## Background
An operator of FPV flying schools and display teams needs a 5-inch FPV quadcopter for freestyle and distance flying. It is steered by radio while the pilot watches analogue video. The operator flies its craft hard, crashes them often and repairs them itself beside the field. It wants 2,000 a year, at a middling price.

The maker is a small drone firm with machining, sheet cutting, printing, moulding and board assembly in house or close by, and the usual trade in flight electronics and fasteners.

## Goals
- True X, 250 mm motor diagonal, 5-inch propellers.
- 17.8 N of thrust per motor and 4,284 W in all, in bursts of a few seconds.
- Carry a 450 g battery at up to 8 g.
- The frame takes full thrust on all motors without lasting set.
- Camera angle set before a flight, from level to at least 40 degrees up.
- The lens stays behind the craft's nose at every camera angle.
- A broken arm is changed beside the field, without unsoldering. A rotor comes off with its motor still on the craft.
- On flat, hard ground only cheap, replaceable parts touch.

## Constraints
- At most 500 g without battery.
- With the video antenna off, it fits a 340 x 340 x 55 mm case compartment.
- Six-cell battery, 25.2 V full, with an XT60 plug that is reached from above, clear of the propellers. It is held by a 20 mm strap.
- The operator's spares must fit: boards on a 30.5 mm M3 square; motors on a 16 mm M3 circle, or 19 mm; propellers with a 5 mm bore and M5 nut; 19 mm cameras with M2 side holes; SMA video antennas.
- 5.8 GHz video and 915 MHz control, to match the ground sets.
- Dry weather, with dust, grass and gravel.

# The design

## What full thrust does to a 900 g craft
Four motors at 17.8 N give 71 N. With its battery the craft weighs about 0.9 kg, or 8.9 N, so it can pull 8 g. The battery then presses on its seat with 0.45 x 9.81 x 8 = 35 N; I take 36 N. Each arm root sees 17.8 N on a long lever, and crashes add loads that I cannot put a figure to. So the parts that meet the ground or a wall first should be cheap and come off singly.

## Four loose arms, not one cross
A single routed cross is lighter in screws, but one broken tip scraps it and strips the whole craft. I use four separate arms that butt together in the middle, between a 3 mm bottom plate and a 3 mm counter plate. Three screws pierce each root. One shape serves all four corners, with two arms turned over.

The battery could hang below, but then the craft lands on it. It goes on a 2.5 mm top plate, 25 mm above the counter plate. The stack screws end 19 mm up, which leaves 6 mm for the strap. The top plate's waist leaves a gap of 3.2 x 33 mm beside each side panel for the strap.

## Laminate that insulates but bends
Arms, bottom plate and top plate are routed from phenolic laminate. It is cheap, does not conduct under boards and leads, and lets both radios through. The counter plate, which has the least margin, is routed from stronger glass-epoxy laminate. Carbon twill is several times stiffer, but it conducts and screens the antennas.

The price is bending. From the counter plate's edge at 42 mm to the motor at 125 mm, the lever is 83 mm. The 5 mm arm is 14.1 mm wide at that edge, so the stress is 17.8 x 83 / (14.1 x 25 / 6) = 25 MPa, against a bending strength of about 100 MPa. The tip rises 17.8 x 83³ / (3 x 8,000 x 140) = 3 mm. With about 48 g at the tip, the arm rings near 55 Hz, where the flight controller may feel it. If flight tests show that this spoils the handling, the same outlines can be cut from carbon.

## Turning 45 amperes into 17.8 newtons
At 1,950 rpm/V a motor gives 4.9 mN m per ampere, so 45.4 A yields 0.22 N m. At 30,500 rpm that is 703 W at the shaft. An ideal 128 mm disc needs 427 W for 17.8 N, so the propeller must reach 61% of the ideal. That is plausible, but it needs a thrust stand. Of the 1,071 W going in, some 370 W becomes heat, hence bursts only; I reckon on 0.12 N m as a lasting torque.

The motor drives the propeller directly. I buy the wound stator (22 x 7.5 mm), fourteen magnets and two 684 bearings, and make the four metal parts that join them, so that the rotor can be serviced. The base and bell are turned and milled from 7075 aluminium, the flux ring is turned from mild steel, and the hollow shaft is hardened and ground 420 stainless. Of each bearing only the outer ring is pressed. The 3.99 mm journal slides in both inner rings, and an end screw with a washer takes the thrust. A key reaches that screw through a 7 mm hole in guard and arm. Pockets in the bell space the magnets, and epoxy putty balances each rotor.

Propellers are a wearing part, so they are bought. Diagonal rotors turn alike, which keeps yaw and roll separate.

## A nose that hits before the lens
Two milled 7075 plates flank the camera, tied by a turned crossbar. The lens swings 17.3 mm about its pivot; the plates' noses stand 20 mm ahead of it, so at least 2.7 mm remains at every angle.

A servo for the tilt would be one more thing to break. Instead, one M2 screw a side is both pivot and clamp, through a moulded TPU cheek. At 8 g the 7 g camera needs less than 6 N mm to hold it, which a few newtons of clamping supply. The lens rests on the crossbar when level, and two spring pins stop the camera's back at 45 degrees.

## Soft ends and a closed body
At 8,000 a year the tip guards repay a mould. Each TPU guard wraps an arm tip and forms a foot that reaches 6 mm below its own floor. Aluminium sleeves carry the outer motor screws' load past the soft floor.

The TPU tail mount grips two standoffs and holds the battery socket, the antenna jack and the receiver's dipole. The socket faces up on the centre line. Its flange ends 13.5 mm out, and the discs begin at 24.4 mm.

PC-ABS side panels are moulded with eyes, which the top plate clamps, and wedge tabs that enter the bottom plate. Windows and gills let air to the video transmitter, which draws up to 14 W.

## Power and signal paths
A bought four-in-one controller gives 60 A a channel against 45.4 A. It sits on silicone grommets, with our own flight controller above it. Two 12 AWG leads join the battery socket to the speed controller. Three 20 AWG leads per motor run along the arm under a sawn polycarbonate cover and are soldered to the controller. The camera, receiver, video and harness sockets on the flight controller have different pin counts, so no lead fits the wrong one. A 680 uF capacitor hangs under the controller in a notch of the counter plate.

## Building it, and mending it
The frame is built upside down on the counter plate: press nuts, arms one at a time, bottom plate, standoffs. Guards, motors and lead covers follow, then the power board, transmitter and tail. The flight controller, nose, side panels, top plate and pads come next. The antenna and propellers go on last.

To change an arm, take off the top plate and that side panel, peel off the lead cover, and undo one stack nut, four motor screws and three root screws. The arm slides out and the leads stay soldered.

## Check against the brief
- **Layout:** met; 250 mm true X, propellers 128 mm across.
- **Thrust of 17.8 N:** to be tested.
- **Power of 4,284 W:** met at the speed controller, missed narrowly at the socket. Four motors can draw 182 A; the XT60 is rated at 180 A in bursts and 60 A for good. The flight controller is therefore set to hold the battery current to 180 A, which costs about 1% of the burst power; whether that will do is a question for the buyer. The limit is only as good as the speed controller's current sensor, whose error near 180 A must still be measured. How hot the leads get in a burst is to be tested. The windings are in more doubt: uncooled, 370 W in 13 g of copper and steel adds some 65 K a second. The longest safe burst must be worked out and set in the flight controller.
- **Battery at 8 g:** met by the top plate; the frame below it is judged in the next point. With all 36 N in the middle of the top plate's rear span, its weakest section sees 34 MPa of the laminate's 100.
- **Frame without lasting set:** to be tested. The arms have margin: even through the root's screw holes they see at most 17.8 x 96 / (13.6 x 25 / 6) = 30 MPa. The counter plate is the weak spot: in phenolic laminate I estimate that it would yield at 19 to 22 N per motor, little above 17.8 N. That is too thin for flying at displays, so this plate is cut from 3 mm glass-epoxy laminate, which is at least twice as strong in bending and does not conduct either. Under the same share of the load it would hold to 2 x 19 = 38 N per motor; being stiffer too, it may draw a larger share, which the test must show.
- **Camera angle:** met, 0 to 45 degrees.
- **Lens behind the nose:** met, by 2.7 mm.
- **Arm and rotor changes:** met. A whole new motor does need soldering.
- **Ground contact:** met; only the feet touch, and the lowest screw heads clear flat ground by 3.3 mm. A landing above about 12 N a foot bends the arms that far, and these cheap heads touch too.
- **Mass of 500 g:** met; the pieces add up to about 456 g, against a first estimate of 415 g. Motor and battery leads add some 16 g.
- **Case:** met, 305 x 305 x 48.6 mm.
- **Battery plug and strap:** met; the socket is 10.9 mm from the discs, and the strap's gap is 33 mm long.
- **Spares:** met. The arm's slots take motors on the 16 mm and the 19 mm circle. Round holes in the tip guard would fit only the 16 mm circle, so it has slots like the arm's, in which the sleeves follow the screws 1.5 mm outward. The stack is 30.5 mm square, the shaft 5 mm with an M5 thread, the camera's seat 19 mm with M2 screws, the jack SMA.
- **Radio bands:** met; the bought units are for 5.8 GHz and 915 MHz.
- **Dry weather and dust:** the motors are open and only their bearings are shielded; grit is to be tested.
- **Middling price:** not costed; to be done for 2,000 a year before release.

There is no fuse. The radio disarms the motors, and pulling the plug isolates the craft. A short stays live until then; the buyer must be asked whether to add a fuse.

design.py (build123d, millimetres) builds the pieces and their assembly, and ends with product, the parts list, where each made piece names the folder of its shop programs. Its other words: bodies: what moves as one, the first standing still; joins: how the copies of a body hold; joints: a tree, each at 0 in the pose drawn; holds_by: the pair that keeps a setting, or hand, or load; stops: copies that meet at the end of a range; cables: drawn only; order: each copy with the way it comes from, and how far; show: about six seconds of the product at work; carries: the load of its use; yearly: how many are made in a year; spec: the ratings, loads, sizes and flows of such a product; drives: what moves each axis; tools: tool points with their payload; balances: it walks, flies, swims or balances. Part 1 of 2:

FILE: design.py
"""Five-inch FPV quadcopter: 250 mm true X, 2207.5 motors on six cells, analogue video. The nose points to -Y."""
import functools
import math

from build123d import *


# Layout and levels
DIAGONAL = 250
REACH = DIAGONAL / 2
ARM_ANGLES = (225, 315, 45, 135)  # front left, front right, rear right, rear left, seen from ahead
HANDS = (-1, 1, -1, 1)  # -1 turns clockwise from above; diagonal rotors turn alike, or yaw and roll cannot be steered apart
BLADE_ANGLES = (95, 85, 38, 28)
SPOKE_ANGLES = (253, 283, 258, 285)
FOOT_HEIGHT, PLATE_T, ARM_T, BAY, TOP_T = 5, 3, 5, 25, 2.5
Z_FLOOR = FOOT_HEIGHT + PLATE_T
Z_DECK = Z_FLOOR + ARM_T
Z_BAY = Z_DECK + PLATE_T
Z_ROOF = Z_BAY + BAY
Z_TOP = Z_ROOF + TOP_T
M3_CLEAR, M25_CLEAR, M2_CLEAR = 3.2, 2.7, 2.2
DRAFT, SHUT_OFF = 1, 4  # an edge along which a mould's halves shut on each other leans more than a wall

# Screw places
STACK = 30.5  # flight stack standard, M3
POST_X, POST_Y = 14.5, 27
TAIL_X, TAIL_Y = 11, 81
CAGE_TOP_Y = -60.5
CAGE_FOOT_YS = (-60.5, -67.5)
ARM_SCREW, ARM_SCREW_PILOT = (28.5, -2), 5.9  # along and across the arm; its head bears on the arm and locates the bottom plate
VTX_Y, VTX_SMALL_PATTERNS = 58.2, (20, 25.5)

# Plates and arms
PLATE_LENGTH, TOP_WIDTH, BOTTOM_WIDTH = 158, 35, 79
TOP_FRONT, BOTTOM_FRONT = -70.5, -72
ARM_ROOT_HALF, ARM_NECK_HALF, ARM_GAP = 7.2, 6.3, 0.1
LOBE_END, TONGUE_R = 42, 3.5
MOTOR_CIRCLES, SHAFT_CLEAR = (16, 19), 7  # motor mount standard, four M3
PRESS_NUT_HOLE, PRESS_NUT_H = 4.2, 1.5
ARM_TIP = [(0.5, 9.9, 2), (5, 12.6, 3), (8.8, 10, 3), (12.4, 6, 4), (21, 2.6, 2.2)]  # from the motor axis outward
TIP_WINDOW = [(9.5, -4), (18, 0), (9.5, 4)]
POST_FLATS, POST_SPIGOT, POST_THREAD = 5.5, 4.6, 8  # hexagon standoffs; a panel's eye is clamped on the spigot's shoulder
HOLE_CHAMFER = 0.3  # leads the screws into the plates

# Tip guard and wire cover
GUARD_RIM = [(-0.2, 11.3, 0), (5, 14.4, 4), (9.9, 11.2, 4), (13.3, 7.4, 3), (22.6, 3.7, 3.4)]
GUARD_FLOOR_T, GUARD_BEVEL, GUARD_BLEND, GUARD_PLAY = 2, 35, 0.8, 0.05
GUARD_SLEEVE = 4.5  # crush sleeves carry the outer motor screws' load through the floor
Z_GUARD = Z_FLOOR - GUARD_FLOOR_T
FOOT_TOP, FOOT_SOLE = (10, 6.8, 21, 2.6), (13.5, 2.4, 18.5, 1.8)  # inner end, its half width, outer end, its half width
COVER_FROM, COVER_LENGTH, COVER_W, COVER_H, COVER_TOP, COVER_WALL = 50, 50, 12, 4, 7.6, 1
SLEEVE_FROM, SLEEVE_LENGTH = 100.2, 8.5

# Camera cage, as (y, z) or (y, z, radius)
CAGE_IN, CAGE_SEAT, CAGE_OUT = 10.9, 12.3, 17.2
CAGE_THREAD, CAGE_DRILL = 6.5, 8
CAGE_SHOULDER = (TOP_FRONT - 0.1, Z_ROOF)  # the top plate lies in a step, flush with the cage's crest
CAGE_BACK = CAGE_TOP_Y + 3.5
CAGE_PROFILE = [(CAGE_BACK, Z_FLOOR, 1), (CAGE_BACK, 17.5, 1), (-63.5, 17.5, 2.5), (-63.5, 31.5, 2.5), (CAGE_BACK, 31.5, 1), (CAGE_BACK, Z_ROOF), CAGE_SHOULDER, (CAGE_SHOULDER[0], Z_TOP),
                (-72.5, Z_TOP, 1), (-91, 35.4, 1), (-92.5, 21.4, 3), (-97, 16.8, 3), (-97, 11, 3.2), (-86, Z_FLOOR, 10)]  # its nose stands ahead of the lens at every tilt
CAGE_WINDOW = [(-82.5, 18.5), (-79.5, 32.5), (-87, 30.8), (-88.3, 20.5)]
CAGE_SLOT = [(-84.5, 12), (-72.5, 12), (-71.5, 17.3), (-82, 17.3)]  # for lightness
CAGE_POCKET = [(-101, 16.1), (-90.3, 16.1), (-80, 13), (-68.5, 13, 2.5), (-68.5, 36.2, 2.5), (-101, 36.2)]
CAGE_RELIEF, RELIEF_DEPTH = [(-70.8, 10.5), (-68.8, 19), (-68.8, 39.5), (-73, 41), (-88.8, 33.8), (-90.2, 20), (-86, 10.8)], 3.4
CHEEK_PROFILE = [(-68.8, 13.3, 2.5), (-68.8, 35.9, 2.5), (-85.5, 35.9, 10), (-95.2, 30.8, 7), (-95.6, 21, 6), (-90.5, 16.4, 4), (-80, 13.3, 6)]
CHEEK_KEY, CHEEK_GRIP, CHEEK_NIP = 1.5, 0.1, 0.05  # the key's height, its oversize all round, and the squeeze between camera and cage
CAMERA_AT, CAMERA_W, CAMERA_BACK = (-77, 22.5), 19, 6  # micro camera standard, 19 wide with M2 side holes
CAMERA_THREAD, LENS_FROM, LENS_TO, LENS_D = 4.8, 8.5, 16, 14
CROSSBAR_D = 5
CROSSBAR_AT = (-92, CAMERA_AT[1] - (LENS_D + CROSSBAR_D) / 2)  # the lens rests on it when level
WASHER_M2 = 0.5  # wave washer, as pressed
TILT, TILT_MAX = 25, 45
PIN_D, PIN_LENGTH, PIN_LEVER = 2, 10, 8  # at full tilt the camera's back meets the stop pins near its top edge
PIN_AT = tuple(Vector(*CAMERA_AT) + Vector(CAMERA_BACK + PIN_D / 2, PIN_LEVER).rotate(Axis.Z, -TILT_MAX))[:2]

# Side panel: y, upper rim (x, z), shoulder (x, z), crease (x, z), knee z, lower rim x
PANEL_FRONT_X, PANEL_REAR_X = CAGE_OUT, 18.4  # its front end lies against the cage
PANEL_ROWS = [(-62, PANEL_FRONT_X, 39.5, 20.8, 38.2, 21, 28, 15, PANEL_FRONT_X), (-56, PANEL_FRONT_X, 40, 21.4, 38.6, 21.6, 28, 15, PANEL_FRONT_X),
              (-45, 17.7, 40.9, 22.6, 39.4, 22.8, 28, 15, 18.4), (-37, 17.7, 41.6, 23.4, 40, 23.6, 28, 15, 19),
              (-28, 17.7, 42.8, 24.3, 40.8, 24.5, 28, 15, 20), (16, 17.7, 42.8, 24.3, 40.8, 24.5, 28, 15, 20),
              (24, 17.7, 42.2, 19.8, 41.6, 20.6, 25, 13, PANEL_REAR_X), (86, 15.4, 41.7, 17.4, 41.2, 20.1, 22, 11, PANEL_REAR_X)]
PANEL_WALL, PANEL_FOOT_Z = 1.5, Z_FLOOR + 0.2
PANEL_LAND = 0.6  # the lower rim ends in a flat
TABS = ((13.4, -48), (PANEL_REAR_X, 51), (PANEL_REAR_X, 66))  # inner face and middle of the wedge tabs that the top plate pushes into closed slots of the bottom plate
TAB_LENGTH, TAB_SLOT, TAB_GRIP, TAB_LEAD, TAB_FOOT, TAB_TOE = 8, 2.1, 0.04, 0.3, 1.8, 1.5
TAB_T = TAB_SLOT + TAB_GRIP
PANEL_ARCH = [(-41, 6), (-37, Z_BAY, 2), (-32, Z_BAY, 1.5), (-29, 24.5, 4), (-12, 24.5, 4), (-9, Z_BAY, 1.5), (7, Z_BAY, 1.5), (10, 24.5, 3), (28, 24.5, 3),
              (31, Z_BAY, 1.5), (35, Z_BAY, 2), (39, 6)]
PANEL_PORT, PANEL_GILL_YS, PANEL_GILL_Z = (14, 8), (49, 55, 61, 67, 73), 33  # USB port, and gills over the transmitter's fins
PANEL_WINDOW = [(43, 12), (72, 12), (75, 26.5), (45.5, 26.5)]  # lays the heat sink's flank bare to the propellers' wash
PANEL_VENTS, VENT_LENGTH = ((-41, 21.3), (-47.5, 20.6), (-54, 19.9)), 3.6  # y, outer x
SCOOP_RIM, SCOOP_DEPTH = [(20, -63), (20.3, -56), (22.2, -38)], 0.4  # the vents lie in a shallow scoop
EYE_R, EYE_T, EYE_BORE, EYE_NIP = 4, 2, 4.8, 0.03
PANEL_EYES = ((POST_X, -POST_Y), (POST_X, POST_Y), (TAIL_X, TAIL_Y))  # the top plate clamps them on the standoffs' shoulders

# Battery pad, right-hand one
PAD_LOBES = ([(14.1, -20.8), (14.4, 17.5), (9.6, 22.5), (3.9, 21.5), (5.6, 16.6), (5.5, 7.3), (2.9, 1.3), (2.9, -4.6), (5.5, -9.5), (4.7, -26), (9.4, -26)],
             [(14.4, 33), (14.6, 67.4), (13.4, 72.6), (6.7, 74.7), (4.3, 71.5), (3.4, 65.1), (8.2, 57.6), (7.9, 39.7), (4, 33), (4.4, 26), (9.4, 25.5)])
PAD_T, PAD_WEB, STUD, STUD_H, STUD_PITCH = 1.6, 0.9, 1, 0.4, 2.4

# Tail mount and antennas
TAIL_HALF, TAIL_FRONT, TAIL_BACK, TAIL_WALL, TAIL_THROAT = 15.5, 76.2, 113.5, 2.2, 6.8
TAIL_STEP, TAIL_CREST, TAIL_TOP, TAIL_SKIRT, TAIL_DRAFT = 88, 104.4, 48.6, 14, 0.6
TAIL_SEAM = (2.4, 0.6)  # the groove down the front wall: place and width
TAIL_LEDGE_Y, TAIL_LEDGE_Z = TAIL_Y + EYE_R + 0.4, Z_ROOF - EYE_T  # the panels' rear eyes lie on this ledge
TAIL_RELIEF_Z = 27.5  # below it the mount stands back from the transmitter
TAIL_LEG_Y = TAIL_Y - (TAIL_RELIEF_Z - Z_FLOOR) * math.tan(math.radians(SHUT_OFF))  # the legs' front edges lean forward to here
TAIL_MOUTH_Z = TAIL_LEDGE_Z - TAIL_WALL  # the upper edge of the throat's flared mouth, through which the leads enter
TAIL_MOUTH_Y = TAIL_FRONT + (TAIL_MOUTH_Z - Z_FLOOR) * math.tan(math.radians(TAIL_DRAFT))
ANTENNA_LEAN, ANTENNA_Y, ANTENNA_LENGTH = 33, 108.6, 150
ANTENNA_Z = Z_ROOF - (ANTENNA_Y - TAIL_CREST) * math.tan(math.radians(ANTENNA_LEAN))
SMA_D, SMA_PITCH, SMA_HOLE = 6.35, 0.706, 6.5  # SMA standard, 1/4-36
JACK_FLANGE, JACK_SCREWS = (16, 5.7, 2), 12.2  # two-hole SMA flange, tapped M2; its screws take the antenna's torque
JACK_THREAD, JACK_TAIL = 6.5, 5.5
PLUG_FROM, PLUG_TO, CAP_D, CAP_H = 2, 9.5, 12.6, 13
CAP_FROM = PLUG_FROM + ANTENNA_LENGTH - CAP_H - 4.5
XT60_Y, XT60_BODY, XT60_FLANGE, XT60_SCREWS, XT60_PINS = 96.7, (15.8, 8.3), (27, 12, 2.5), 20.5, 7.2  # XT60E1-M panel socket; it faces up, above the propellers' plane
XT60_DEPTH, XT60_CUP, XT60_PILOT, XT60_BOSS = 10, 4, 1.7, (5.4, 8)
DIPOLE_AT, DIPOLE_SPAN, DIPOLE_D, DIPOLE_THROAT, DIPOLE_DROOP = (100, 20.1), 141, 4, 3.3, 4.3

# Motor, heights from the arm's top
STATOR_D, STATOR_H, STATOR_Z, STATOR_BORE, TEETH, POLES, AIR_GAP = 22, 7.5, 6.8, 11, 12, 14, 0.25
STATOR_TOP = STATOR_Z + STATOR_H
COIL_RISE, COIL_RADII = 1.5, (7, 10.1)
LEAD_D, LEAD_PITCH, LEAD_START = 1.8, 1.9, (8.6, 3.7)  # 20 AWG; radius and height at which the leads leave the winding
BASE_H, BASE_R, BASE_LOBE, BASE_NECK, BASE_WEB = 3, 11, 5.8, 12.4, 6.6
BASE_SEAT_D = STATOR_BORE - 0.04
SEAT_FLAT = 0.25  # depth of the flat that clocks the stator, so that its leads point along the arm
BEARING_D, BEARING_BORE, BEARING_H, BEARING_LAND = 9, 4, 4, 8  # 684 ball bearing
BEARING_SEAT = BEARING_D - 0.01
JOURNAL_D = BEARING_BORE - 0.01  # g6: only the outer rings are pressed, so the bearings keep their clearance and the rotor lifts off by hand
BEARING_ZS = (2.2, STATOR_TOP - BEARING_H)
BELL_D, BELL_BORE, BELL_RIM, BELL_SPOKE_END, BELL_TOP, BELL_HUB_R = 28, 26.4, 15.6, 16.4, 19.3, 7
BELL_CEILING, BELL_CEILING_R = 16.4, 10.5
COMB_R, COMB_Z, COMB_TOP, COMB_POCKET_R = 11.5, 13.5, 15.1, 12.95  # the bell's comb: a pocket for each magnet's upper end sets its pitch and height
MAGNET_W, MAGNET_PLAY = 4.4, 0.1
SPOKES, SPOKE_ROOT, SPOKE_END, WINDOW_RADII = 5, 6.2, 4.2, (6.8, 13.1)
SPOKE_SLOT = [(7.2, 1.65), (12, 1.1)]
RING_BORE, RING_MOUTH, RING_FOOT, RING_TOP = 24.6, 25.8, 4.8, COMB_Z - 0.05
RING_SEAT = BELL_BORE - 0.04  # a slip fit: the epoxy holds the flux ring, and keeps water from between steel and aluminium
PRESS = 0.02  # interference of the shaft in the bell
SHAFT_D, SHAFT_THREAD_Z, SHAFT_TOP, COLLAR_D, COLLAR_Z, SHAFT_STEP_D, SHAFT_FILLET = 5, 23.5, 33.3, 6.6, 15.4, 5.2, 0.15
SHAFT_TAP, SHAFT_BORE, END_FLOAT = 5.5, 2.05, 0.1
SHAFT_FOOT = BEARING_ZS[0] - END_FLOAT  # the end washer seats on the shaft, so its screw cannot pinch the bearings

# Propeller 5 x 4 inch: radius, leading edge (across, height), trailing edge (across, height), thickness
HUB_D, HUB_H, HUB_BORE, HUB_POCKET = 13.6, 7, 5.05, (3.9, 5.5, 5)
PROP_NUT_H = 7
BLADES, CAMBER, TRAILING_EDGE, ROOT_FILLET = 3, 0.045, 0.25, 1
BLADE_ROWS = [(4, 3.1, 4.6, -3.1, 2.2, 3), (8, 4.3, 5.7, -4.4, 1.7, 2.4), (12.5, 5.7, 7.1, -5.9, 1.1, 1.9), (19, 6.9, 8, -7, 0.7, 1.6), (28, 7.3, 8.1, -6, 1.4, 1.4),
              (38, 7.1, 7.6, -4.9, 2.4, 1.2), (48, 6.2, 6.9, -4.2, 3.1, 1.05), (56, 4.9, 6.1, -3.7, 3.5, 0.9), (64, 2.5, 5, -3, 3.5, 0.65)]

# Electronics
BOARD_W, BOARD_T, BOARD_HOLE, ESC_LENGTH = 37, 1.6, 4, 42.7
GROMMET_SHORT, GROMMET_LONG = 2.2, 3.2
GROMMET_H = GROMMET_SHORT + BOARD_T + GROMMET_LONG
Z_STACK = Z_BAY + PRESS_NUT_H
Z_ESC = Z_STACK + GROMMET_SHORT
Z_FC = Z_STACK + GROMMET_H + GROMMET_LONG
PHASE_PAD_X, PHASE_PAD_YS, BATTERY_PAD = 17.2, (9.5, 5.7, 1.9), (5.8, 21.7)
SOCKET_H, SOCKET_DEPTH, SOCKET_MOUTH, PLUG_OUT = 2.9, 4.25, 17.8, 2  # JST SH, 1.0 pitch
CAMERA_SOCKET_X, RECEIVER_SOCKET_X, VIDEO_SOCKET_X = -5, 5, -6.8  # three, four and six pins, so that no lead fits another's socket
USB_MOUTH = 19
VTX_SIZE, VTX_SPACER, VTX_SOCKET_X = (36.1, 37.7, 11), 5, -7.3
Z_VTX = Z_FLOOR + VTX_SPACER
MMCX_Z = 3.6
RECEIVER_Y, RECEIVER_TURN, RECEIVER_SIZE = -45, 35, (12, 3, 12)
CAPACITOR_D, CAPACITOR_LENGTH, CAPACITOR_Y = 10, 16, 19  # it hangs under the speed controller's tab, with 4 mm free before its vent
Z_CAPACITOR = Z_ESC - CAPACITOR_D / 2 - 0.4

MIN = (Align.CENTER, Align.CENTER, Align.MIN)
MAX = (Align.CENTER, Align.CENTER, Align.MAX)


def outline(corners, radius=0.0, plane=Plane.XY):
    """A face through corners (a, b) or (a, b, radius), facing along the plane's normal."""
    if sum(p[0] * q[1] - q[0] * p[1] for p, q in zip(corners, corners[1:] + corners[:1])) < 0:
        corners = corners[::-1]
    turns = []
    for before, here, after in zip(corners[-1:] + corners[:-1], corners, corners[1:] + corners[:1]):
        p, r = Vector(*here[:2]), here[2] if len(here) > 2 else radius
        a, b = (Vector(*before[:2]) - p).normalized(), (Vector(*after[:2]) - p).normalized()
        half = math.acos(max(-1, min(1, a.dot(b)))) / 2
        back = r / math.tan(half)
        turns.append((p + a * back, p + (a + b).normalized() * (r / math.sin(half) - r), p + b * back) if back > 1e-4 else (p, None, p))
    edges = []
    for (start, middle, end), (following, _, _) in zip(turns, turns[1:] + turns[:1]):
        if middle is not None:
            edges.append(Edge.make_three_point_arc(start, middle, end))
        if (following - end).length > 1e-6:
            edges.append(Edge.make_line(end, following))
    return plane.from_local_coords(Face(Wire(edges)))


def about_y(half):
    return half + [(-p[0], *p[1:]) for p in half[::-1] if p[0]]


def about_x(half):
    return half + [(p[0], -p[1], *p[2:]) for p in half[::-1] if p[1]]


def on_arm(angle, along, across, *more):
    c, s = math.cos(math.radians(angle)), math.sin(math.radians(angle))
    return (along * c - across * s, along * s + across * c, *more)


def corners_of(x, y, centre=0):
    return [(-x, centre - y), (x, centre - y), (x, centre + y), (-x, centre + y)]


def level(z):
    return Plane.XY.offset(z)


def side(x):
    return Plane.YZ.offset(x)


def turned(profile):
    """A solid of revolution about Z from (radius, z) corners."""
    return Solid.revolve(outline(profile, plane=Plane.XZ), 360, Axis.Z)


def hexagon(flats, z=0.0):
    return outline([on_arm(60 * k, flats / math.sqrt(3), 0) for k in range(6)], plane=level(z))


def hole_rims(part, z):
    """The mouths of a plate's round holes on its face at that height."""
    return part.edges().filter_by(GeomType.CIRCLE).filter_by(lambda e: e.is_closed and abs(e.arc_center.Z - z) < 1e-6)


STACK_HOLES = corners_of(STACK / 2, STACK / 2)
POST_HOLES = corners_of(POST_X, POST_Y)
ARM_HOLES = corners_of(*on_arm(45, *ARM_SCREW))
VTX_HOLES = corners_of(STACK / 2, STACK / 2, VTX_Y)
TAIL_HOLES = [(-TAIL_X, TAIL_Y), (TAIL_X, TAIL_Y)]
CAGE_TOP_HOLES = [(-POST_X, CAGE_TOP_Y), (POST_X, CAGE_TOP_Y)]
CAGE_FOOT_HOLES = [(x, y) for y in CAGE_FOOT_YS for x in (-POST_X, POST_X)]
XT60_HOLES = [(-XT60_SCREWS / 2, 0), (XT60_SCREWS / 2, 0)]
JACK_HOLES = [(-JACK_SCREWS / 2, 0), (JACK_SCREWS / 2, 0)]
BATTERY_PADS = [(-BATTERY_PAD[0], BATTERY_PAD[1]), BATTERY_PAD]
MOTOR_HOLES = [on_arm(90 * k - 45, MOTOR_CIRCLES[0] / 2, 0) for k in range(4)]
GUARD_HOLES, BARE_HOLES = MOTOR_HOLES[:2], MOTOR_HOLES[2:]  # the outer screws hold the guard too; the inner ones bear on the arm itself


# ---------------------------------------------------------------- frame
def lobes(half):
    """The right-hand front and rear lobes of a plate, from half a lobe's corners (along, across, radius)."""
    whole = [(u, -v, r) for u, v, r in half] + half[::-1]
    return [on_arm(-45, *p) for p in whole] + [(23, -12, 5), (23, 12, 5)] + [on_arm(45, *p) for p in whole]


def make_bottom_plate():
    back, tongue = BOTTOM_FRONT + PLATE_LENGTH, (BOTTOM_WIDTH / 2 - TONGUE_R) * math.sqrt(2) + TONGUE_R
    lobe = [(LOBE_END, ARM_ROOT_HALF, 1), (LOBE_END + 0.5, TONGUE_R, 1.5), (tongue, TONGUE_R, TONGUE_R)]
    edge, wide = 19.8, TABS[-1][0] + TAB_SLOT + 2
    half = [(17.5, BOTTOM_FRONT, 3), (17.5, -33, 1.5), (21, -31.6, 1.5), *lobes(lobe), (edge, 30.4, 1.2), (edge, 40, 3), (wide, 45, 3), (wide, 72, 3), (15, back, 4)]
    with BuildPart() as plate:
        with BuildSketch():
            add(outline(about_y(half)))
            for window in ([(8.5, -67), (10, -55), (10, -39), (5, -23)], [(0, -17), (12, 0), (0, 17)], [(5, 27), (6.5, 52), (14.5, 53), (14.5, 63.4), (6.5, 64.4), (6, 80)]):
                add(outline(about_y(window), 2), mode=Mode.SUBTRACT)
            with Locations(*[(s * (x + TAB_T / 2), y) for x, y in TABS for s in (-1, 1)]):
                SlotCenterToCenter(TAB_LENGTH + 0.4, TAB_SLOT, rotation=90, mode=Mode.SUBTRACT)
            with Locations(*STACK_HOLES, *POST_HOLES, *VTX_HOLES, *TAIL_HOLES, *CAGE_FOOT_HOLES):
                Circle(M3_CLEAR / 2, mode=Mode.SUBTRACT)
            with Locations(*ARM_HOLES):
                Circle(ARM_SCREW_PILOT / 2, mode=Mode.SUBTRACT)
            with Locations(*[p for s in VTX_SMALL_PATTERNS for p in corners_of(s / 2, s / 2, VTX_Y)]):
                Circle(M2_CLEAR / 2, mode=Mode.SUBTRACT)
        extrude(amount=PLATE_T)
        chamfer(hole_rims(plate, 0), HOLE_CHAMFER)
    return plate.part


def make_counter_plate():
    half = [(7, -51, 2), (10, -33, 3), (20, -31.5, 2), *lobes([(LOBE_END, ARM_ROOT_HALF - 0.3, 1.5)]), (20, 31.5, 2), (7.8, 32, 1.5), (7.8, CAPACITOR_Y - 4.5, 2)]
    with BuildPart() as plate:
        with BuildSketch():
            add(outline(about_y(half)))
            add(outline(about_y([(6, -36), (9.5, -14), (17, -6), (17, 5), (9, 10)]), 3), mode=Mode.SUBTRACT)
            with Locations(*POST_HOLES):
                Circle(M3_CLEAR / 2, mode=Mode.SUBTRACT)
            with Locations(*STACK_HOLES, *ARM_HOLES):
                Circle(PRESS_NUT_HOLE / 2, mode=Mode.SUBTRACT)
        extrude(amount=PLATE_T)
        chamfer(hole_rims(plate, 0), HOLE_CHAMFER)
    return plate.part


def make_top_plate():
    edge, back = TOP_WIDTH / 2, TOP_FRONT + PLATE_LENGTH
    half = [(CAGE_IN, -59.5, 2), (CAGE_IN, TOP_FRONT, 1), (edge, TOP_FRONT, 1.5), (edge, -19.5, 1), (14.5, -17.5, 1.5), (14.5, 15.5, 1.5), (edge, 18, 1),
            (edge, 31, 3), (14.6, 36, 3), (14.6, 72, 10), (15.2, 77, 10), (15.2, back, 3), (8, back, 4), (3, back - 5, 5)]
    with BuildPart() as plate:
        with BuildSketch():
            add(outline(about_y(half)))
            with Locations((0, -14), (0, 10)):
                SlotOverall(14, 9.4, rotation=90, mode=Mode.SUBTRACT)
            add(outline(about_y([(3, 34), (7.8, 42), (7.8, 55.5), (0, 61.5)]), 3), mode=Mode.SUBTRACT)
            with Locations((0, -38.8)):
                RectangleRounded(11.4, 5.6, 1.2, mode=Mode.SUBTRACT)
            with Locations(*POST_HOLES, *TAIL_HOLES, *CAGE_TOP_HOLES, (-POST_X, -51.3), (POST_X, -51.3)):
                Circle(M3_CLEAR / 2, mode=Mode.SUBTRACT)
        extrude(amount=TOP_T)
        chamfer(hole_rims(plate, TOP_T), HOLE_CHAMFER)
    return plate.part


def make_arm():
    """Along X from the craft's centre. The roots butt against each other; the lobe on +Y takes the standoff's screw."""
    head = [(REACH + u, v, r) for u, v, r in [(-11.5, ARM_NECK_HALF, 2), (-8.5, 11, 1.2), (-4, 11, 1.2), (-1.6, 8.2, 1.2), *ARM_TIP]]
    root = [(3 + ARM_GAP, 3, 1), (ARM_ROOT_HALF + ARM_GAP, ARM_ROOT_HALF, 1)]
    lobe = [(17, ARM_ROOT_HALF, 4), (24, 13, 4), (33, 13, 3), (38, ARM_ROOT_HALF, 4)]
    with BuildPart() as arm:
        with BuildSketch():
            add(outline(root + lobe + head + [(u, -v, r) for u, v, r in (root + head)[::-1]]))
            add(outline([(REACH + u, v) for u, v in TIP_WINDOW], 1.2), mode=Mode.SUBTRACT)
            with Locations(ARM_SCREW, on_arm(-45, POST_X, POST_Y), on_arm(-45, STACK / 2, STACK / 2)):
                Circle(M3_CLEAR / 2, mode=Mode.SUBTRACT)
            with Locations((REACH, 0)):
                Circle(SHAFT_CLEAR / 2, mode=Mode.SUBTRACT)
                with PolarLocations(sum(MOTOR_CIRCLES) / 4, 4, 45):
                    SlotCenterToCenter((MOTOR_CIRCLES[1] - MOTOR_CIRCLES[0]) / 2, M3_CLEAR, mode=Mode.SUBTRACT)
        extrude(amount=ARM_T)
    return arm.part


def post_bore(length):
    """Drilled through, and tapped M3 at both ends."""
    return turned([(0, 0), (1.5, 0), (1.5, POST_THREAD), (1.25, POST_THREAD), (1.25, length - POST_THREAD), (1.5, length - POST_THREAD), (1.5, length), (0, length)])


def post(length):
    shoulder, spigot, corner = length - EYE_T + EYE_NIP, POST_SPIGOT / 2, POST_FLATS * 0.6
    with BuildPart() as bar:
        extrude(hexagon(POST_FLATS), length)
        add(turned([(0, 0), (POST_FLATS / 2 - 0.1, 0), (corner, corner - POST_FLATS / 2 + 0.1), (corner, shoulder), (spigot, shoulder), (spigot, length - 0.2), (spigot - 0.2, length), (0, length)]),
            mode=Mode.INTERSECT)
        add(post_bore(length), mode=Mode.SUBTRACT)
    return bar.part


def make_standoff():
    return post(BAY)


def make_tail_standoff():
    return post(Z_ROOF - Z_FLOOR)


def make_crossbar():
    with BuildPart() as bar:
        Cylinder(CROSSBAR_D / 2, 2 * CAGE_IN, align=MIN)
        chamfer(bar.edges().filter_by(GeomType.CIRCLE), 0.3)
        add(post_bore(2 * CAGE_IN), mode=Mode.SUBTRACT)
    return bar.part


def make_cage_right():
    with BuildPart() as cage:
        with BuildSketch(side(CAGE_IN)):
            add(outline(CAGE_PROFILE))
            add([outline(CAGE_WINDOW, 2.5), outline(CAGE_SLOT, 2.5)], mode=Mode.SUBTRACT)
            with Locations(CROSSBAR_AT):
                Circle(M3_CLEAR / 2, mode=Mode.SUBTRACT)
            with Locations(CAMERA_AT):
                Circle(M2_CLEAR / 2, mode=Mode.SUBTRACT)
            with Locations(PIN_AT):
                Circle(PIN_D / 2, mode=Mode.SUBTRACT)
        extrude(amount=CAGE_OUT - CAGE_IN)
        extrude(outline(CAGE_POCKET, plane=side(CAGE_IN)), CAGE_SEAT - CAGE_IN, mode=Mode.SUBTRACT)
        extrude(outline(CAGE_RELIEF, 2.5, side(CAGE_OUT)), -RELIEF_DEPTH, mode=Mode.SUBTRACT)
        tapped = turned([(0, 0), (1.5, 0), (1.5, CAGE_THREAD), (1.25, CAGE_THREAD), (1.25, CAGE_DRILL), (0, CAGE_DRILL + 0.75)])
        with Locations(*[(POST_X, y, Z_FLOOR) for y in CAGE_FOOT_YS], Location((POST_X, CAGE_TOP_Y, Z_ROOF), (180, 0, 0))):
            add(tapped, mode=Mode.SUBTRACT)
    return cage.part


def make_cage_left():
    return mirror(make_cage_right(), Plane.YZ)


def make_cheek_right():
    """Its key is squeezed into the cage's window. The camera's screw passes through cage and cheek, and clamps both."""
    with BuildPart() as cheek:
        extrude(outline(CHEEK_PROFILE, plane=side(CAMERA_W / 2)), CAGE_SEAT + CHEEK_NIP - CAMERA_W / 2)
        with BuildSketch(side(CAGE_SEAT + CHEEK_NIP)):
            add(outline(CAGE_WINDOW, 2.5))
            offset(amount=CHEEK_GRIP)
        extrude(amount=CHEEK_KEY)
        chamfer(cheek.faces().sort_by(Axis.X)[-1].edges(), 0.4)
        with BuildSketch(side(CAMERA_W / 2)):
            with Locations(CAMERA_AT):
                Circle(M2_CLEAR / 2)
        extrude(amount=10, mode=Mode.SUBTRACT)
    return cheek.part


def make_cheek_left():
    return mirror(make_cheek_right(), Plane.YZ)


def panel_line(row, depth):
    """A panel row's five points (x, y, z), depth below its outer face."""
    y, xa, za, xb, zb, xs, zs, zk, xd = row
    rise = (zk - PANEL_FOOT_Z) / (xs - xd - PANEL_LAND)
    lean, slope = math.hypot(1, rise), (za - zb) / (xb - xa)
    return [(xa, y, za - depth * 1.05), (xb - depth, y, zb + depth * (slope - 1.05)), (xs - depth, y, zs),
            (xs - depth, y, zk + depth * (lean - rise)), (xd, y, PANEL_FOOT_Z + depth * lean - PANEL_LAND * rise)]


def panel_section(row):
    """Down the outer face, across the rim's land and up the inner face."""
    y, rim = row[0], row[-1]
    return panel_line(row, 0)[:-1] + [(rim + PANEL_LAND, y, PANEL_FOOT_Z), (rim, y, PANEL_FOOT_Z)] + panel_line(row, PANEL_WALL)[::-1]


def ruled(sections):
    return Solid.make_loft([Wire.make_polygon(points) for points in sections], ruled=True)


def panel_room(depth, reach=40):
    """All that lies inboard of the panel's wall at that depth."""
    lines = [panel_line(row, depth) for row in PANEL_ROWS]
    return ruled([line + [(-reach, line[0][1], line[4][2]), (-reach, line[0][1], line[0][2])] for line in lines])


def panel_vents():
    return [Solid.extrude(outline([(16, y - VENT_LENGTH / 2), (x - 0.4, y - VENT_LENGTH / 2), (x, y + VENT_LENGTH / 2 - 0.2), (16, y + VENT_LENGTH / 2)], plane=level(Z_ROOF - 5)), (0, 0, 10))
            for y, x in PANEL_VENTS]


def panel_scoop():
    """The room over the scoop's floor lies within this prism."""
    return Solid.extrude(outline([(16, SCOOP_RIM[0][1]), *SCOOP_RIM, (16, SCOOP_RIM[-1][1])], plane=level(Z_ROOF - 4)), (0, 0, 20))


def tab_sole(x, reach):
    """Half length and height of a tab's foot, reach out from its inner face. A foot that stands inboard of the rim widens toward it."""
    flare = SHUT_OFF if x < CAGE_OUT else DRAFT
    return TAB_LENGTH / 2 + TAB_TOE + reach * math.tan(math.radians(flare)), Z_FLOOR + reach * math.tan(math.radians(DRAFT))


def panel_tab(x, y):
    """A wedge for the bottom plate's slot, under a foot that stands on the plate and reaches the panel's rim."""
    rim, top, half = max(x + TAB_T, 19), Z_FLOOR + TAB_FOOT + 1.6 * (x > CAGE_OUT), TAB_LENGTH / 2
    wedge = lambda z, less: [(x + less, y - half + less, z), (x + TAB_T - less, y - half + less, z), (x + TAB_T - less, y + half - less, z), (x + less, y + half - less, z)]
    with BuildPart() as tab:
        for face in (x, rim):
            long, sole = tab_sole(x, face - x)
            with BuildSketch(side(face)):
                with Locations((y, sole)):
                    add(outline(about_y([(long, 0), (long - TAB_TOE, top - Z_FLOOR, 1)])))
        loft(ruled=True)
        add(ruled([wedge(FOOT_HEIGHT + 0.2, TAB_LEAD), wedge(Z_FLOOR - 1.5, 0), wedge(Z_FLOOR + 0.2, 0)]))
    return tab.part


def panel_eye(x, y):
    """Flat on top, with half a degree of draft below."""
    low = lambda u: (u, Z_ROOF - EYE_T - (u - x) * math.tan(math.radians(DRAFT / 2)))
    with BuildPart() as eye:
        extrude(outline([(x - EYE_R, y - EYE_R + 0.1, 3.6), (26, y - EYE_R - 0.3), (26, y + EYE_R + 0.3), (x - EYE_R, y + EYE_R - 0.1, 3.6)], plane=level(Z_ROOF)), 2 * EYE_T, both=True)
        extrude(outline([low(6), low(27), (27, Z_TOP), (17.9, Z_TOP), (17.9, Z_ROOF), (6, Z_ROOF)], plane=Plane.XZ), 2 * TAIL_Y, both=True, mode=Mode.INTERSECT)
        add(panel_room(PANEL_WALL / 2), mode=Mode.INTERSECT)
    return eye.part


@functools.cache
def make_panel_right():
    with BuildPart() as panel:
        add(ruled([panel_section(row) for row in PANEL_ROWS]))
        add([*[panel_eye(x, y) for x, y in PANEL_EYES], *[panel_tab(x, y) for x, y in TABS]])
        with BuildSketch(side(15)):
            add(outline(PANEL_ARCH))
            add(outline(PANEL_WINDOW, 2))
            with Locations((0, Z_FC + BOARD_T + 1.6)):
                RectangleRounded(*PANEL_PORT, 2.5)
            with Locations(*[(y, PANEL_GILL_Z) for y in PANEL_GILL_YS]):
                SlotOverall(9, 3.4, rotation=78)
        extrude(amount=12, mode=Mode.SUBTRACT)
        add([panel_scoop() - panel_room(SCOOP_DEPTH), *panel_vents()], mode=Mode.SUBTRACT)
        with Locations(*[(*eye, Z_ROOF) for eye in PANEL_EYES]):
            Cylinder(EYE_BORE / 2, 3 * EYE_T, mode=Mode.SUBTRACT)
    return panel.part


def make_panel_left():
    return mirror(make_panel_right(), Plane.YZ)


def make_guard():
    """About the motor axis, X outward. The arm's tip lies in its rim, and a key fills the arm's window."""
    rim = about_x(GUARD_RIM)
    pocket = about_x([(-4, 7.4, 0), *[(u + GUARD_PLAY, v + GUARD_PLAY, r) for u, v, r in ARM_TIP]])
    foot = lambda u0, v0, u1, v1, z, r: outline(about_x([(u0, v0), (u1, v1)]), r, level(z))
    with BuildPart() as guard:
        extrude(outline(rim, plane=level(Z_FLOOR)), ARM_T, taper=DRAFT)
        fillet(guard.edges().group_by(Axis.Z)[-1].filter_by(lambda e: e.center().X > 0), GUARD_BLEND)
        extrude(outline(pocket, plane=level(Z_FLOOR)), ARM_T, taper=-DRAFT, mode=Mode.SUBTRACT)
        extrude(outline(rim, plane=level(Z_FLOOR)), -GUARD_FLOOR_T, taper=GUARD_BEVEL)
        loft([foot(*FOOT_TOP, Z_GUARD, 2.4), foot(*FOOT_SOLE, 0, 1.2)], ruled=True)
        with BuildSketch(level(Z_FLOOR)):
            add(outline(TIP_WINDOW, 1.2))
            offset(amount=-GUARD_PLAY)
        extrude(amount=ARM_T - 0.5, taper=DRAFT)
        with BuildSketch(level(Z_GUARD)):
            Circle(SHAFT_CLEAR / 2)
            with PolarLocations(sum(MOTOR_CIRCLES) / 4, 2, -45, 180):  # as in the arm, so that the sleeves follow the screws to either circle
                SlotCenterToCenter((MOTOR_CIRCLES[1] - MOTOR_CIRCLES[0]) / 2, GUARD_SLEEVE)
        extrude(amount=GUARD_FLOOR_T, mode=Mode.SUBTRACT)
        with Locations(((FOOT_SOLE[0] + FOOT_SOLE[2]) / 2 - 0.3, 0, 0)):
            Cone(1.1, 0.9, Z_GUARD, align=MIN, mode=Mode.SUBTRACT)
    return guard.part


COVER_HALF = [(COVER_TOP / 2, COVER_H), (COVER_W / 2, COVER_H - 2.2), (COVER_W / 2, 0), (COVER_W / 2 - 1.4, 0), (COVER_W / 2 - 1.4, COVER_H - 2.3), (COVER_TOP / 2 - 0.5, COVER_H - COVER_WALL)]
COVER_SECTION = about_y(COVER_HALF)


def make_wire_cover():
    with BuildPart() as cover:
        extrude(outline(COVER_SECTION, plane=Plane.YZ), COVER_LENGTH)
    return cover.part


@functools.cache
def make_pad_right():
    with BuildPart() as pad:
        with BuildSketch() as lobes_:
            for corners in PAD_LOBES:
                add(outline(corners, 1))
        extrude(amount=PAD_T)
        with Locations((7, 24)):
            Box(4, 8, PAD_WEB, align=MIN)
        grid = [(3.5 + STUD_PITCH * (i + j % 2 / 2), -25 + STUD_PITCH * j / 2) for i in range(5) for j in range(84)]
        faces = lobes_.sketch.faces()
        places = [p for p in grid if any(f.is_inside(p) and f.outer_wire().distance_to(p) > 0.85 * STUD for f in faces)]
        stud = Solid.extrude_taper(outline(about_y([(0, -STUD * 0.7), (STUD * 0.7, 0), (0, STUD * 0.7)]), plane=level(PAD_T)), (0, 0, STUD_H), 15)
        add([stud.translate(p) for p in places])
    return pad.part


def make_pad_left():
    return mirror(make_pad_right(), Plane.YZ)


ANTENNA_SEAT = Location((0, ANTENNA_Y, ANTENNA_Z), (-ANTENNA_LEAN, 0, 0))
XT60 = Pos(0, XT60_Y, Z_ROOF)
TAIL_UNDERSIDE = [(40, TAIL_RELIEF_Z), (TAIL_LEG_Y, TAIL_RELIEF_Z), (TAIL_Y, Z_FLOOR), (87, Z_FLOOR), (96, TAIL_SKIRT), (106, TAIL_SKIRT), (116, 27), (140, 27), (140, -30), (40, -30)]


def tail_room():
    """The hollow of the tail mount, open below and ahead, round the bosses of the battery socket's screws, with the keyhole that the dipole snaps into."""
    inner, back, ceiling = TAIL_HALF - TAIL_WALL + 0.2, TAIL_BACK - TAIL_WALL, Z_ROOF - TAIL_WALL
    plan = about_y([(TAIL_THROAT, TAIL_FRONT - 5), (TAIL_THROAT, TAIL_Y + 3.4), (TAIL_X, TAIL_Y + 4.8), (inner, TAIL_Y + 4.8), (inner, back)])
    lean = math.tan(math.radians(ANTENNA_LEAN))
    crest = TAIL_CREST - TAIL_WALL * math.tan(math.radians(ANTENNA_LEAN / 2))
    profile = [(60, 0), (60, TAIL_MOUTH_Z), (TAIL_STEP - 1, TAIL_MOUTH_Z), (TAIL_STEP + 1, ceiling), (crest, ceiling), (crest + 20, ceiling - 20 * lean), (crest + 20, 0)]
    (y, z), (wide, deep) = DIPOLE_AT, XT60_BOSS
    with BuildPart() as room:
        extrude(outline(plan, plane=level(Z_FLOOR - 1)), 40, taper=TAIL_DRAFT)
        extrude(outline(profile, plane=Plane.YZ), 20, both=True, mode=Mode.INTERSECT)
        with BuildSketch(level(TAIL_MOUTH_Z)):
            add(outline(about_y([(TAIL_THROAT, TAIL_MOUTH_Y), (TAIL_THROAT - 2, TAIL_MOUTH_Y + 3.5)])))
        extrude(amount=TAIL_RELIEF_Z - TAIL_MOUTH_Z, taper=-SHUT_OFF)
        with BuildSketch(level(Z_ROOF - deep)):
            with Locations((0, XT60_Y)):
                with GridLocations(XT60_BODY[0] + 0.7 + 8, 1, 2, 1):
                    RectangleRounded(8, wide, 1)
        extrude(amount=deep, taper=-DRAFT, mode=Mode.SUBTRACT)
        with BuildSketch(Plane.YZ):
            with Locations(DIPOLE_AT):
                Circle(DIPOLE_D / 2)
            add(outline([(y - DIPOLE_THROAT / 2, z), (y - DIPOLE_THROAT / 2 - 0.1, z - 2.5), (y - 3, Z_FLOOR), (y + 3, Z_FLOOR), (y + DIPOLE_THROAT / 2 + 0.1, z - 2.5), (y + DIPOLE_THROAT / 2, z)]))
        extrude(amount=TAIL_HALF, both=True)
    return room.part


def tail_bores(upper):
    """The standoffs' hexagon bores narrow from both ends to a grip in the middle of the collar."""
    middle, long = (TAIL_RELIEF_Z + TAIL_LEDGE_Z) / 2, 7 if upper else -27
    bore = Solid.make_loft([hexagon(POST_FLATS + 2 * abs(h) * math.tan(math.radians(TAIL_DRAFT)), middle + h).outer_wire() for h in (0, long)], ruled=True)
    return [bore.rotate(Axis.Z, 30).translate(p) for p in TAIL_HOLES]


def tail_jack_holes():
    with BuildPart() as holes:
        with Locations(ANTENNA_SEAT):
            Cylinder(SMA_HOLE / 2, 2 * TAIL_WALL + 1)
            with Locations(*JACK_HOLES):
                Cylinder(M2_CLEAR / 2, 2 * TAIL_WALL + 1)
    return holes.part


def make_tail_mount():
    """The battery socket lies in a well behind the front wall; the antenna's jack is screwed under the slope behind it."""
    drop, lip, (seam_x, seam_w) = 20 * math.tan(math.radians(ANTENNA_LEAN)), TAIL_STEP + TAIL_WALL, TAIL_SEAM
    profile = [(70, Z_FLOOR), (70, TAIL_LEDGE_Z), (TAIL_LEDGE_Y, TAIL_LEDGE_Z), (TAIL_LEDGE_Y + 0.1, Z_ROOF), (TAIL_STEP, Z_ROOF), (TAIL_STEP + 0.2, TAIL_TOP), (lip + 0.6, TAIL_TOP),
               (TAIL_CREST, Z_ROOF), (TAIL_CREST + 20, Z_ROOF - drop), (TAIL_CREST + 20, Z_FLOOR)]
    with BuildPart() as mount:
        extrude(outline(about_y([(TAIL_HALF, TAIL_FRONT, 3.5), (TAIL_HALF, TAIL_BACK, 2)]), plane=level(Z_FLOOR)), 45, taper=TAIL_DRAFT)
        extrude(outline(profile, plane=Plane.YZ), 20, both=True, mode=Mode.INTERSECT)
        extrude(outline(TAIL_UNDERSIDE, plane=Plane.YZ), 20, both=True, mode=Mode.SUBTRACT)
        extrude(outline(about_y([(XT60_FLANGE[0] / 2 + 0.1, lip + 0.2, 2.5), (XT60_FLANGE[0] / 2 + 0.1, TAIL_BACK, 0)]), plane=level(Z_ROOF)), 10, taper=-TAIL_DRAFT, mode=Mode.SUBTRACT)
        extrude(outline([(seam_x - seam_w, TAIL_STEP - 0.5), (seam_x + seam_w, TAIL_STEP - 0.5), (seam_x, TAIL_STEP + 0.6)], plane=level(Z_ROOF)), 10, taper=-TAIL_DRAFT, mode=Mode.SUBTRACT)
        with BuildSketch(Plane(XT60)):
            RectangleRounded(XT60_BODY[0] + 0.3, XT60_BODY[1] + 0.3, 0.8)
        extrude(amount=-TAIL_WALL, mode=Mode.SUBTRACT)
        with Locations(*[XT60 * Pos(p) for p in XT60_HOLES]):
            Cone(XT60_PILOT / 2 - 0.05, XT60_PILOT / 2 + 0.05, XT60_BOSS[1], align=MAX, mode=Mode.SUBTRACT)
        add([tail_room(), *tail_bores(True), *tail_bores(False), tail_jack_holes()], mode=Mode.SUBTRACT)
    return mount.part


# ---------------------------------------------------------------- motor and propeller
def base_outline():
    half = BASE_LOBE / 2
    lobe = about_x([(BASE_WEB * math.sqrt(2) - half, -half, 2.2), (BASE_R, -half, half)])
    return outline([on_arm(45 + 90 * k, *p) for k in range(4) for p in lobe])


def make_motor_base():
    low, high, seat = BEARING_ZS[0] + BEARING_H, BEARING_ZS[1], BEARING_SEAT / 2
    with BuildPart() as base:
        extrude(base_outline(), BASE_H)
        add(turned([(0, BASE_H), (BASE_NECK / 2, BASE_H), (BASE_NECK / 2, STATOR_Z), (BASE_SEAT_D / 2, STATOR_Z), (BASE_SEAT_D / 2, STATOR_TOP - 0.3), (BASE_SEAT_D / 2 - 0.3, STATOR_TOP), (0, STATOR_TOP)]))
        add(turned([(0, 0), (seat + 0.3, 0), (seat, 0.3), (seat, low), (BEARING_LAND / 2, low), (BEARING_LAND / 2, high), (seat, high), (seat, STATOR_TOP - 0.2), (seat + 0.2, STATOR_TOP), (0, STATOR_TOP)]), mode=Mode.SUBTRACT)
        with Locations((BASE_SEAT_D / 2 - SEAT_FLAT, 0, STATOR_Z)):
            Box(1, BASE_SEAT_D, STATOR_H, align=(Align.MIN, Align.CENTER, Align.MIN), mode=Mode.SUBTRACT)
        with Locations(*MOTOR_HOLES):
            Cylinder(1.5, BASE_H, align=MIN, mode=Mode.SUBTRACT)
    return base.part


def between_spokes(inner, outer):
    with BuildSketch() as gaps:
        Circle(outer)
        Circle(inner, mode=Mode.SUBTRACT)
        for k in range(SPOKES):
            add(outline([on_arm(360 * k / SPOKES, *p) for p in about_x([(5, SPOKE_ROOT / 2), (BELL_D / 2 + 4.5, 1.5 * SPOKE_END / 2 - SPOKE_ROOT / 4)])]), mode=Mode.SUBTRACT)
        fillet(gaps.vertices(), 1.1)
    return gaps.sketch


def bell_notches():
    """Between the spokes the rim is cut down, so that their ends stand above it."""
    return between_spokes(WINDOW_RADII[1] - 2, BELL_D / 2 + 1.5)


def spoke_slot():
    return outline(about_x(SPOKE_SLOT), 1.05)


def magnet_pocket():
    return outline(about_x([(COMB_R - 2, (MAGNET_W + MAGNET_PLAY) / 2), (COMB_POCKET_R, (MAGNET_W + MAGNET_PLAY) / 2)]), 1.05)


def make_bell():
    bore, hole = BELL_BORE / 2, SHAFT_D / 2
    with BuildPart() as bell:
        add(turned([(bore + 0.2, STATOR_Z), (BELL_D / 2 - 0.2, STATOR_Z), (BELL_D / 2, STATOR_Z + 0.2), (BELL_D / 2, BELL_SPOKE_END), (BELL_HUB_R, BELL_TOP), (hole, BELL_TOP),
                    (hole, BELL_CEILING), (BELL_CEILING_R, BELL_CEILING), (COMB_R, COMB_TOP + 0.3), (COMB_R, COMB_Z), (bore, COMB_Z), (bore, STATOR_Z + 0.2)]))
        with BuildSketch(level(COMB_TOP)):
            add(between_spokes(*WINDOW_RADII))
            with PolarLocations(0, SPOKES):
                add(spoke_slot())
        extrude(amount=6, mode=Mode.SUBTRACT)
        extrude(bell_notches().moved(Pos(0, 0, BELL_RIM)), 6, mode=Mode.SUBTRACT)
        with BuildSketch(level(COMB_Z)):
            with PolarLocations(0, POLES):
                add(magnet_pocket())
        extrude(amount=STATOR_TOP - COMB_Z, mode=Mode.SUBTRACT)
    return bell.part

def make_flux_ring():
    seat = RING_SEAT / 2
    with BuildPart() as ring:
        add(turned([(RING_BORE / 2, STATOR_Z - 0.2), (RING_MOUTH / 2, STATOR_Z - 0.8), (RING_MOUTH / 2, RING_FOOT), (BELL_D / 2 - 0.7, RING_FOOT), (BELL_D / 2 - 0.1, RING_FOOT + 1.2), (BELL_D / 2 - 0.1, STATOR_Z), (seat, STATOR_Z),
                    (seat, RING_TOP - 0.3), (seat - 0.3, RING_TOP), (RING_BORE / 2, RING_TOP)]))
    return ring.part


def make_putty():
    """A dab in the flux ring's mouth; the balancing machine gives its size and place, for grade G6.3."""
    r, low, high = RING_MOUTH / 2 - 0.02, RING_FOOT + 0.2, STATOR_Z - 0.8
    with BuildPart() as putty:
        with BuildSketch(Plane.XZ):
            add(outline([(r - 1, low, 0.4), (r, low), (r, high), (r - 1, high, 0.4)]))
        revolve(axis=Axis.Z, revolution_arc=40)
    return putty.part


def make_shaft():
    """Hollow, hardened and ground; M5 for the propeller nut, M2.5 in the lower end."""
    journal, seat, foot = JOURNAL_D / 2, (SHAFT_D + PRESS) / 2, SHAFT_FOOT
    with BuildPart() as shaft:
        add(turned([(0, foot), (journal - 0.2, foot), (journal, foot + 0.2), (journal, STATOR_TOP, SHAFT_FILLET),
                    (SHAFT_STEP_D / 2, STATOR_TOP), (SHAFT_STEP_D / 2, COLLAR_Z), (COLLAR_D / 2, COLLAR_Z),
                    (COLLAR_D / 2, BELL_CEILING), (seat, BELL_CEILING), (seat, BELL_TOP - 0.3), (SHAFT_D / 2 - 0.01, BELL_TOP), (SHAFT_D / 2 - 0.01, SHAFT_THREAD_Z), (SHAFT_D / 2, SHAFT_THREAD_Z),
                    (SHAFT_D / 2, SHAFT_TOP - 0.6), (SHAFT_D / 2 - 0.6, SHAFT_TOP), (0, SHAFT_TOP)]))
        with Locations((0, 0, foot)):
            Cylinder(SHAFT_BORE / 2, SHAFT_TOP - foot, align=MIN, mode=Mode.SUBTRACT)
            Cylinder(1.25, SHAFT_TAP, align=MIN, mode=Mode.SUBTRACT)
    return shaft.part


def blade_point(row, s, share):
    """A point of the aerofoil at s of the chord from its leading edge: share 1 on its back, -1 on its face, 0 on its camber line."""
    r, lead, lead_z, trail, trail_z, thick = row
    chord, edge = math.hypot(lead - trail, lead_z - trail_z), max(TRAILING_EDGE, thick / 5)
    wall = share and (thick - edge / 3) * 2.6 * math.sqrt(s) * (1 - s) + edge * s  # a round nose, and thickest at a third of the chord
    return Vector(r, lead + (trail - lead) * s, lead_z + (trail_z - lead_z) * s + (4 * CAMBER * chord * s * (1 - s) + share * wall / 2) * chord / (lead - trail))


def blade_section(row):
    steps = [k / 8 for k in range(-8, 9)]
    points = [blade_point(row, t * t, math.copysign(1, t)) for t in steps]
    skin, reach = Edge.make_spline(points, parameters=steps), 0.7 * (points[-1] - points[0]).length
    return Wire([skin, Edge.make_bezier(points[-1], points[-1] + (skin % 1) * reach, points[0] - (skin % 0) * reach, points[0])])


@functools.cache
def make_propeller_ccw():
    inner, outer, deep = HUB_POCKET
    with BuildPart() as pocket:
        for z, less in ((HUB_H, 0), (HUB_H - deep, 0.25)):
            with BuildSketch(level(z)):
                SlotArc(Edge.make_circle((inner + outer) / 2, start_angle=30, end_angle=90), outer - inner - less)
        loft(ruled=True)
    blade = Solid.make_loft([blade_section(row) for row in BLADE_ROWS])
    with BuildPart() as propeller:
        Cone(HUB_D / 2, HUB_D / 2 - 0.1, HUB_H, align=MIN, rotation=(0, 0, 60))
        with PolarLocations(0, BLADES):
            add(blade)
        fillet(propeller.edges().filter_by(lambda e: e.geom_type == GeomType.BSPLINE and math.hypot((e @ 0.5).X, (e @ 0.5).Y) < HUB_D / 2), ROOT_FILLET)
        Cone(HUB_BORE / 2, HUB_BORE / 2 + 0.07, HUB_H, align=MIN, mode=Mode.SUBTRACT)
        with PolarLocations(0, BLADES):
            add(pocket.part, mode=Mode.SUBTRACT)
    return propeller.part


def make_propeller_cw():
    return mirror(make_propeller_ccw(), Plane.XZ)


def make_stator():
    """The coated stack of 0.2 mm laminations."""
    with BuildPart() as stator:
        with BuildSketch(level(STATOR_Z)):
            Circle(STATOR_D / 2)
            Circle(COIL_RADII[1] + 0.1, mode=Mode.SUBTRACT)
            with PolarLocations(STATOR_D / 2, TEETH, 180 / TEETH):
                Rectangle(3, 1.3, mode=Mode.SUBTRACT)
            with PolarLocations(8.4, TEETH):
                Rectangle(4, 1.6)
            Circle(COIL_RADII[0] - 0.2)
            Circle(STATOR_BORE / 2, mode=Mode.SUBTRACT)
            with Locations((STATOR_BORE / 2 - SEAT_FLAT, 0)):
                Rectangle(0.5, 4, align=(Align.MIN, Align.CENTER))
        extrude(amount=STATOR_H)
    return stator.part


def make_winding():
    """Twelve coils, their links under the stack, and the block in which the three leads begin."""
    inner, outer = COIL_RADII
    ring = lambda r, wide, high, corner: outline(about_y([(wide / 2, -high / 2), (wide / 2, high / 2)]), corner, Plane((r, 0, STATOR_Z + STATOR_H / 2), (0, 1, 0), (1, 0, 0)))
    with BuildPart() as coil:
        loft([ring(inner, 3.3, STATOR_H + 2, 1.2), ring(outer - 0.2, 4.5, STATOR_H + 2 * COIL_RISE, 1.7)], ruled=True)
        with Locations((8.4, 0, STATOR_Z)):
            Box(5, 1.6, STATOR_H, align=MIN, mode=Mode.SUBTRACT)
    with BuildPart() as winding:
        with PolarLocations(0, TEETH):
            add(coil.part)
        add(turned([(7.3, STATOR_Z - 1.7), (8.3, STATOR_Z - 1.7), (8.3, STATOR_Z - 0.6), (7.3, STATOR_Z - 0.6)]))
        with Locations((0.8 - LEAD_START[0], 0, BASE_H + 0.1)):
            Box(1.6, 3 * LEAD_PITCH - 0.6, 2.3, align=MIN)
    return winding.part


def make_magnet():
    """An arc with parallel sides."""
    with BuildPart() as magnet:
        with BuildSketch(level(STATOR_Z)):
            Circle(RING_BORE / 2 - 0.02)
            Circle(STATOR_D / 2 + AIR_GAP, mode=Mode.SUBTRACT)
            Rectangle(RING_BORE, MAGNET_W, align=(Align.MIN, Align.CENTER), mode=Mode.INTERSECT)
        extrude(amount=STATOR_H)
    return magnet.part


# ---------------------------------------------------------------- standard parts
def ring(bore, outside, height):
    with BuildPart() as part:
        Cylinder(outside / 2, height, align=MIN)
        Cylinder(bore / 2, height, align=MIN, mode=Mode.SUBTRACT)
    return part.part


def make_inner_ring():
    with BuildPart() as part:
        add(ring(BEARING_BORE, 5.6, BEARING_H))
        chamfer(part.edges().filter_by(GeomType.CIRCLE).group_by(SortBy.RADIUS)[0], SHAFT_FILLET)
    return part.part


def screw(d, length, head, key, depth):
    with BuildPart() as part:
        add(turned([(0, -length), (0.38 * d, -length), (d / 2, 0.12 * d - length), (d / 2, 0), *head, (0, head[-1][1])]))
        extrude(hexagon(key, head[-1][1]), -depth, mode=Mode.SUBTRACT)
    return part.part


def button_screw(d, length):
    """ISO 7380"""
    r, high = {3: (2.85, 1.65), 2.5: (2.35, 1.4)}[d]
    return screw(d, length, [(r, 0), (r, 0.45 * high, 0.6 * high), (0.46 * r, high)], 2 * d / 3 - 0.1 * (d < 3), 0.65 * high)


def cap_screw_m2(length):
    """ISO 4762"""
    return screw(2, length, [(1.9, 0), (1.9, 1.8), (1.75, 2)], 1.5, 1.1)


def nut(d, flats, height):
    with BuildPart() as part:
        extrude(hexagon(flats), height)
        corner, edge = flats / math.sqrt(3) + 0.01, 0.06 * flats
        add(turned([(d / 2, 0), (flats / 2 - 0.05, 0), (corner, edge), (corner, height - edge), (flats / 2 - 0.05, height), (d / 2, height)]), mode=Mode.INTERSECT)
    return part.part


def make_stop_pin():
    """ISO 8752 spring pin, as squeezed in its drilled hole; the slit faces aft."""
    with BuildPart() as part:
        Cylinder(PIN_D / 2, PIN_LENGTH, align=MIN)
        chamfer(part.edges().filter_by(GeomType.CIRCLE), 0.15)
        Cylinder(PIN_D / 2 - 0.4, PIN_LENGTH, align=MIN, mode=Mode.SUBTRACT)
        Box(0.2, PIN_D, PIN_LENGTH, align=(Align.CENTER, Align.MIN, Align.MIN), mode=Mode.SUBTRACT)
    return part.part


def make_socket_screw():
    """Pan-head tapping screw 2.2 x 9.5"""
    with BuildPart() as part:
        add(turned([(0, -9.5), (0.2, -9.5), (1.1, -7.74), (1.1, 0), (2.1, 0), (2.1, 1.83, 0.9), (0, 1.83)]))
        with Locations((0, 0, 1.83)):
            for turn in (0, 90):
                Box(2, 0.5, 1, rotation=(0, 0, turn), align=MAX, mode=Mode.SUBTRACT)
    return part.part


def make_press_nut():
    with BuildPart() as part:
        add(turned([(1.5, -0.9), (PRESS_NUT_HOLE / 2, -0.9), (PRESS_NUT_HOLE / 2, 0), (3.15, 0), (3.15, PRESS_NUT_H), (1.5, PRESS_NUT_H)]))
    return part.part


def make_propeller_nut():
    """M5, flanged, with a nylon insert."""
    with BuildPart() as part:
        add(nut(SHAFT_D, 8, 5.2))
        add(turned([(2.5, 0), (5.4, 0), (5.4, 0.8), (3.9, 1.8), (3.9, PROP_NUT_H, 0.9), (2.8, PROP_NUT_H), (2.8, PROP_NUT_H - 0.4), (2.5, PROP_NUT_H - 0.4)]))
    return part.part


def make_grommet():
    neck = GROMMET_SHORT + BOARD_T
    with BuildPart() as part:
        add(turned([(1.5, 0), (3, 0, 0.5), (3, GROMMET_SHORT), (BOARD_HOLE / 2, GROMMET_SHORT), (BOARD_HOLE / 2, neck), (3, neck), (3, GROMMET_H, 0.5), (1.5, GROMMET_H)]))
    return part.part


def make_lead_sleeve():
    with BuildPart() as part:
        with BuildSketch(Plane.YZ):
            with Locations((0, 1.65)):
                RectangleRounded(8, 3.3, 1.4)
                RectangleRounded(6.6, 2.2, 0.8, mode=Mode.SUBTRACT)
        extrude(amount=SLEEVE_LENGTH)
    return part.part


# ---------------------------------------------------------------- electronics
def plug_room(pins, grip=0.0):
    """The room in a JST SH socket whose mouth is at the origin and faces -Y."""
    return Solid.make_box(pins + 0.8 + 2 * grip, 3, 1.9 + 2 * grip, Plane((-(pins + 0.8) / 2 - grip, 0, 0.5 - grip)))


def socket(pins):
    with BuildPart() as part:
        Box(pins + 2, SOCKET_DEPTH, SOCKET_H, align=(Align.CENTER, Align.MIN, Align.MIN))
        add(plug_room(pins), mode=Mode.SUBTRACT)
    return part.part


def plug(pins):
    with BuildPart() as part:
        add(plug_room(pins, 0.02))
        with Locations((0, 0, 0.2)):
            Box(pins + 1.6, PLUG_OUT, SOCKET_H - 0.4, align=(Align.CENTER, Align.MAX, Align.MIN))
        with Locations((0.2 - pins / 2, 0, SOCKET_H - 0.2)):  # its key
            Box(0.8, PLUG_OUT, 0.2, align=(Align.CENTER, Align.MAX, Align.MIN))
    return part.part
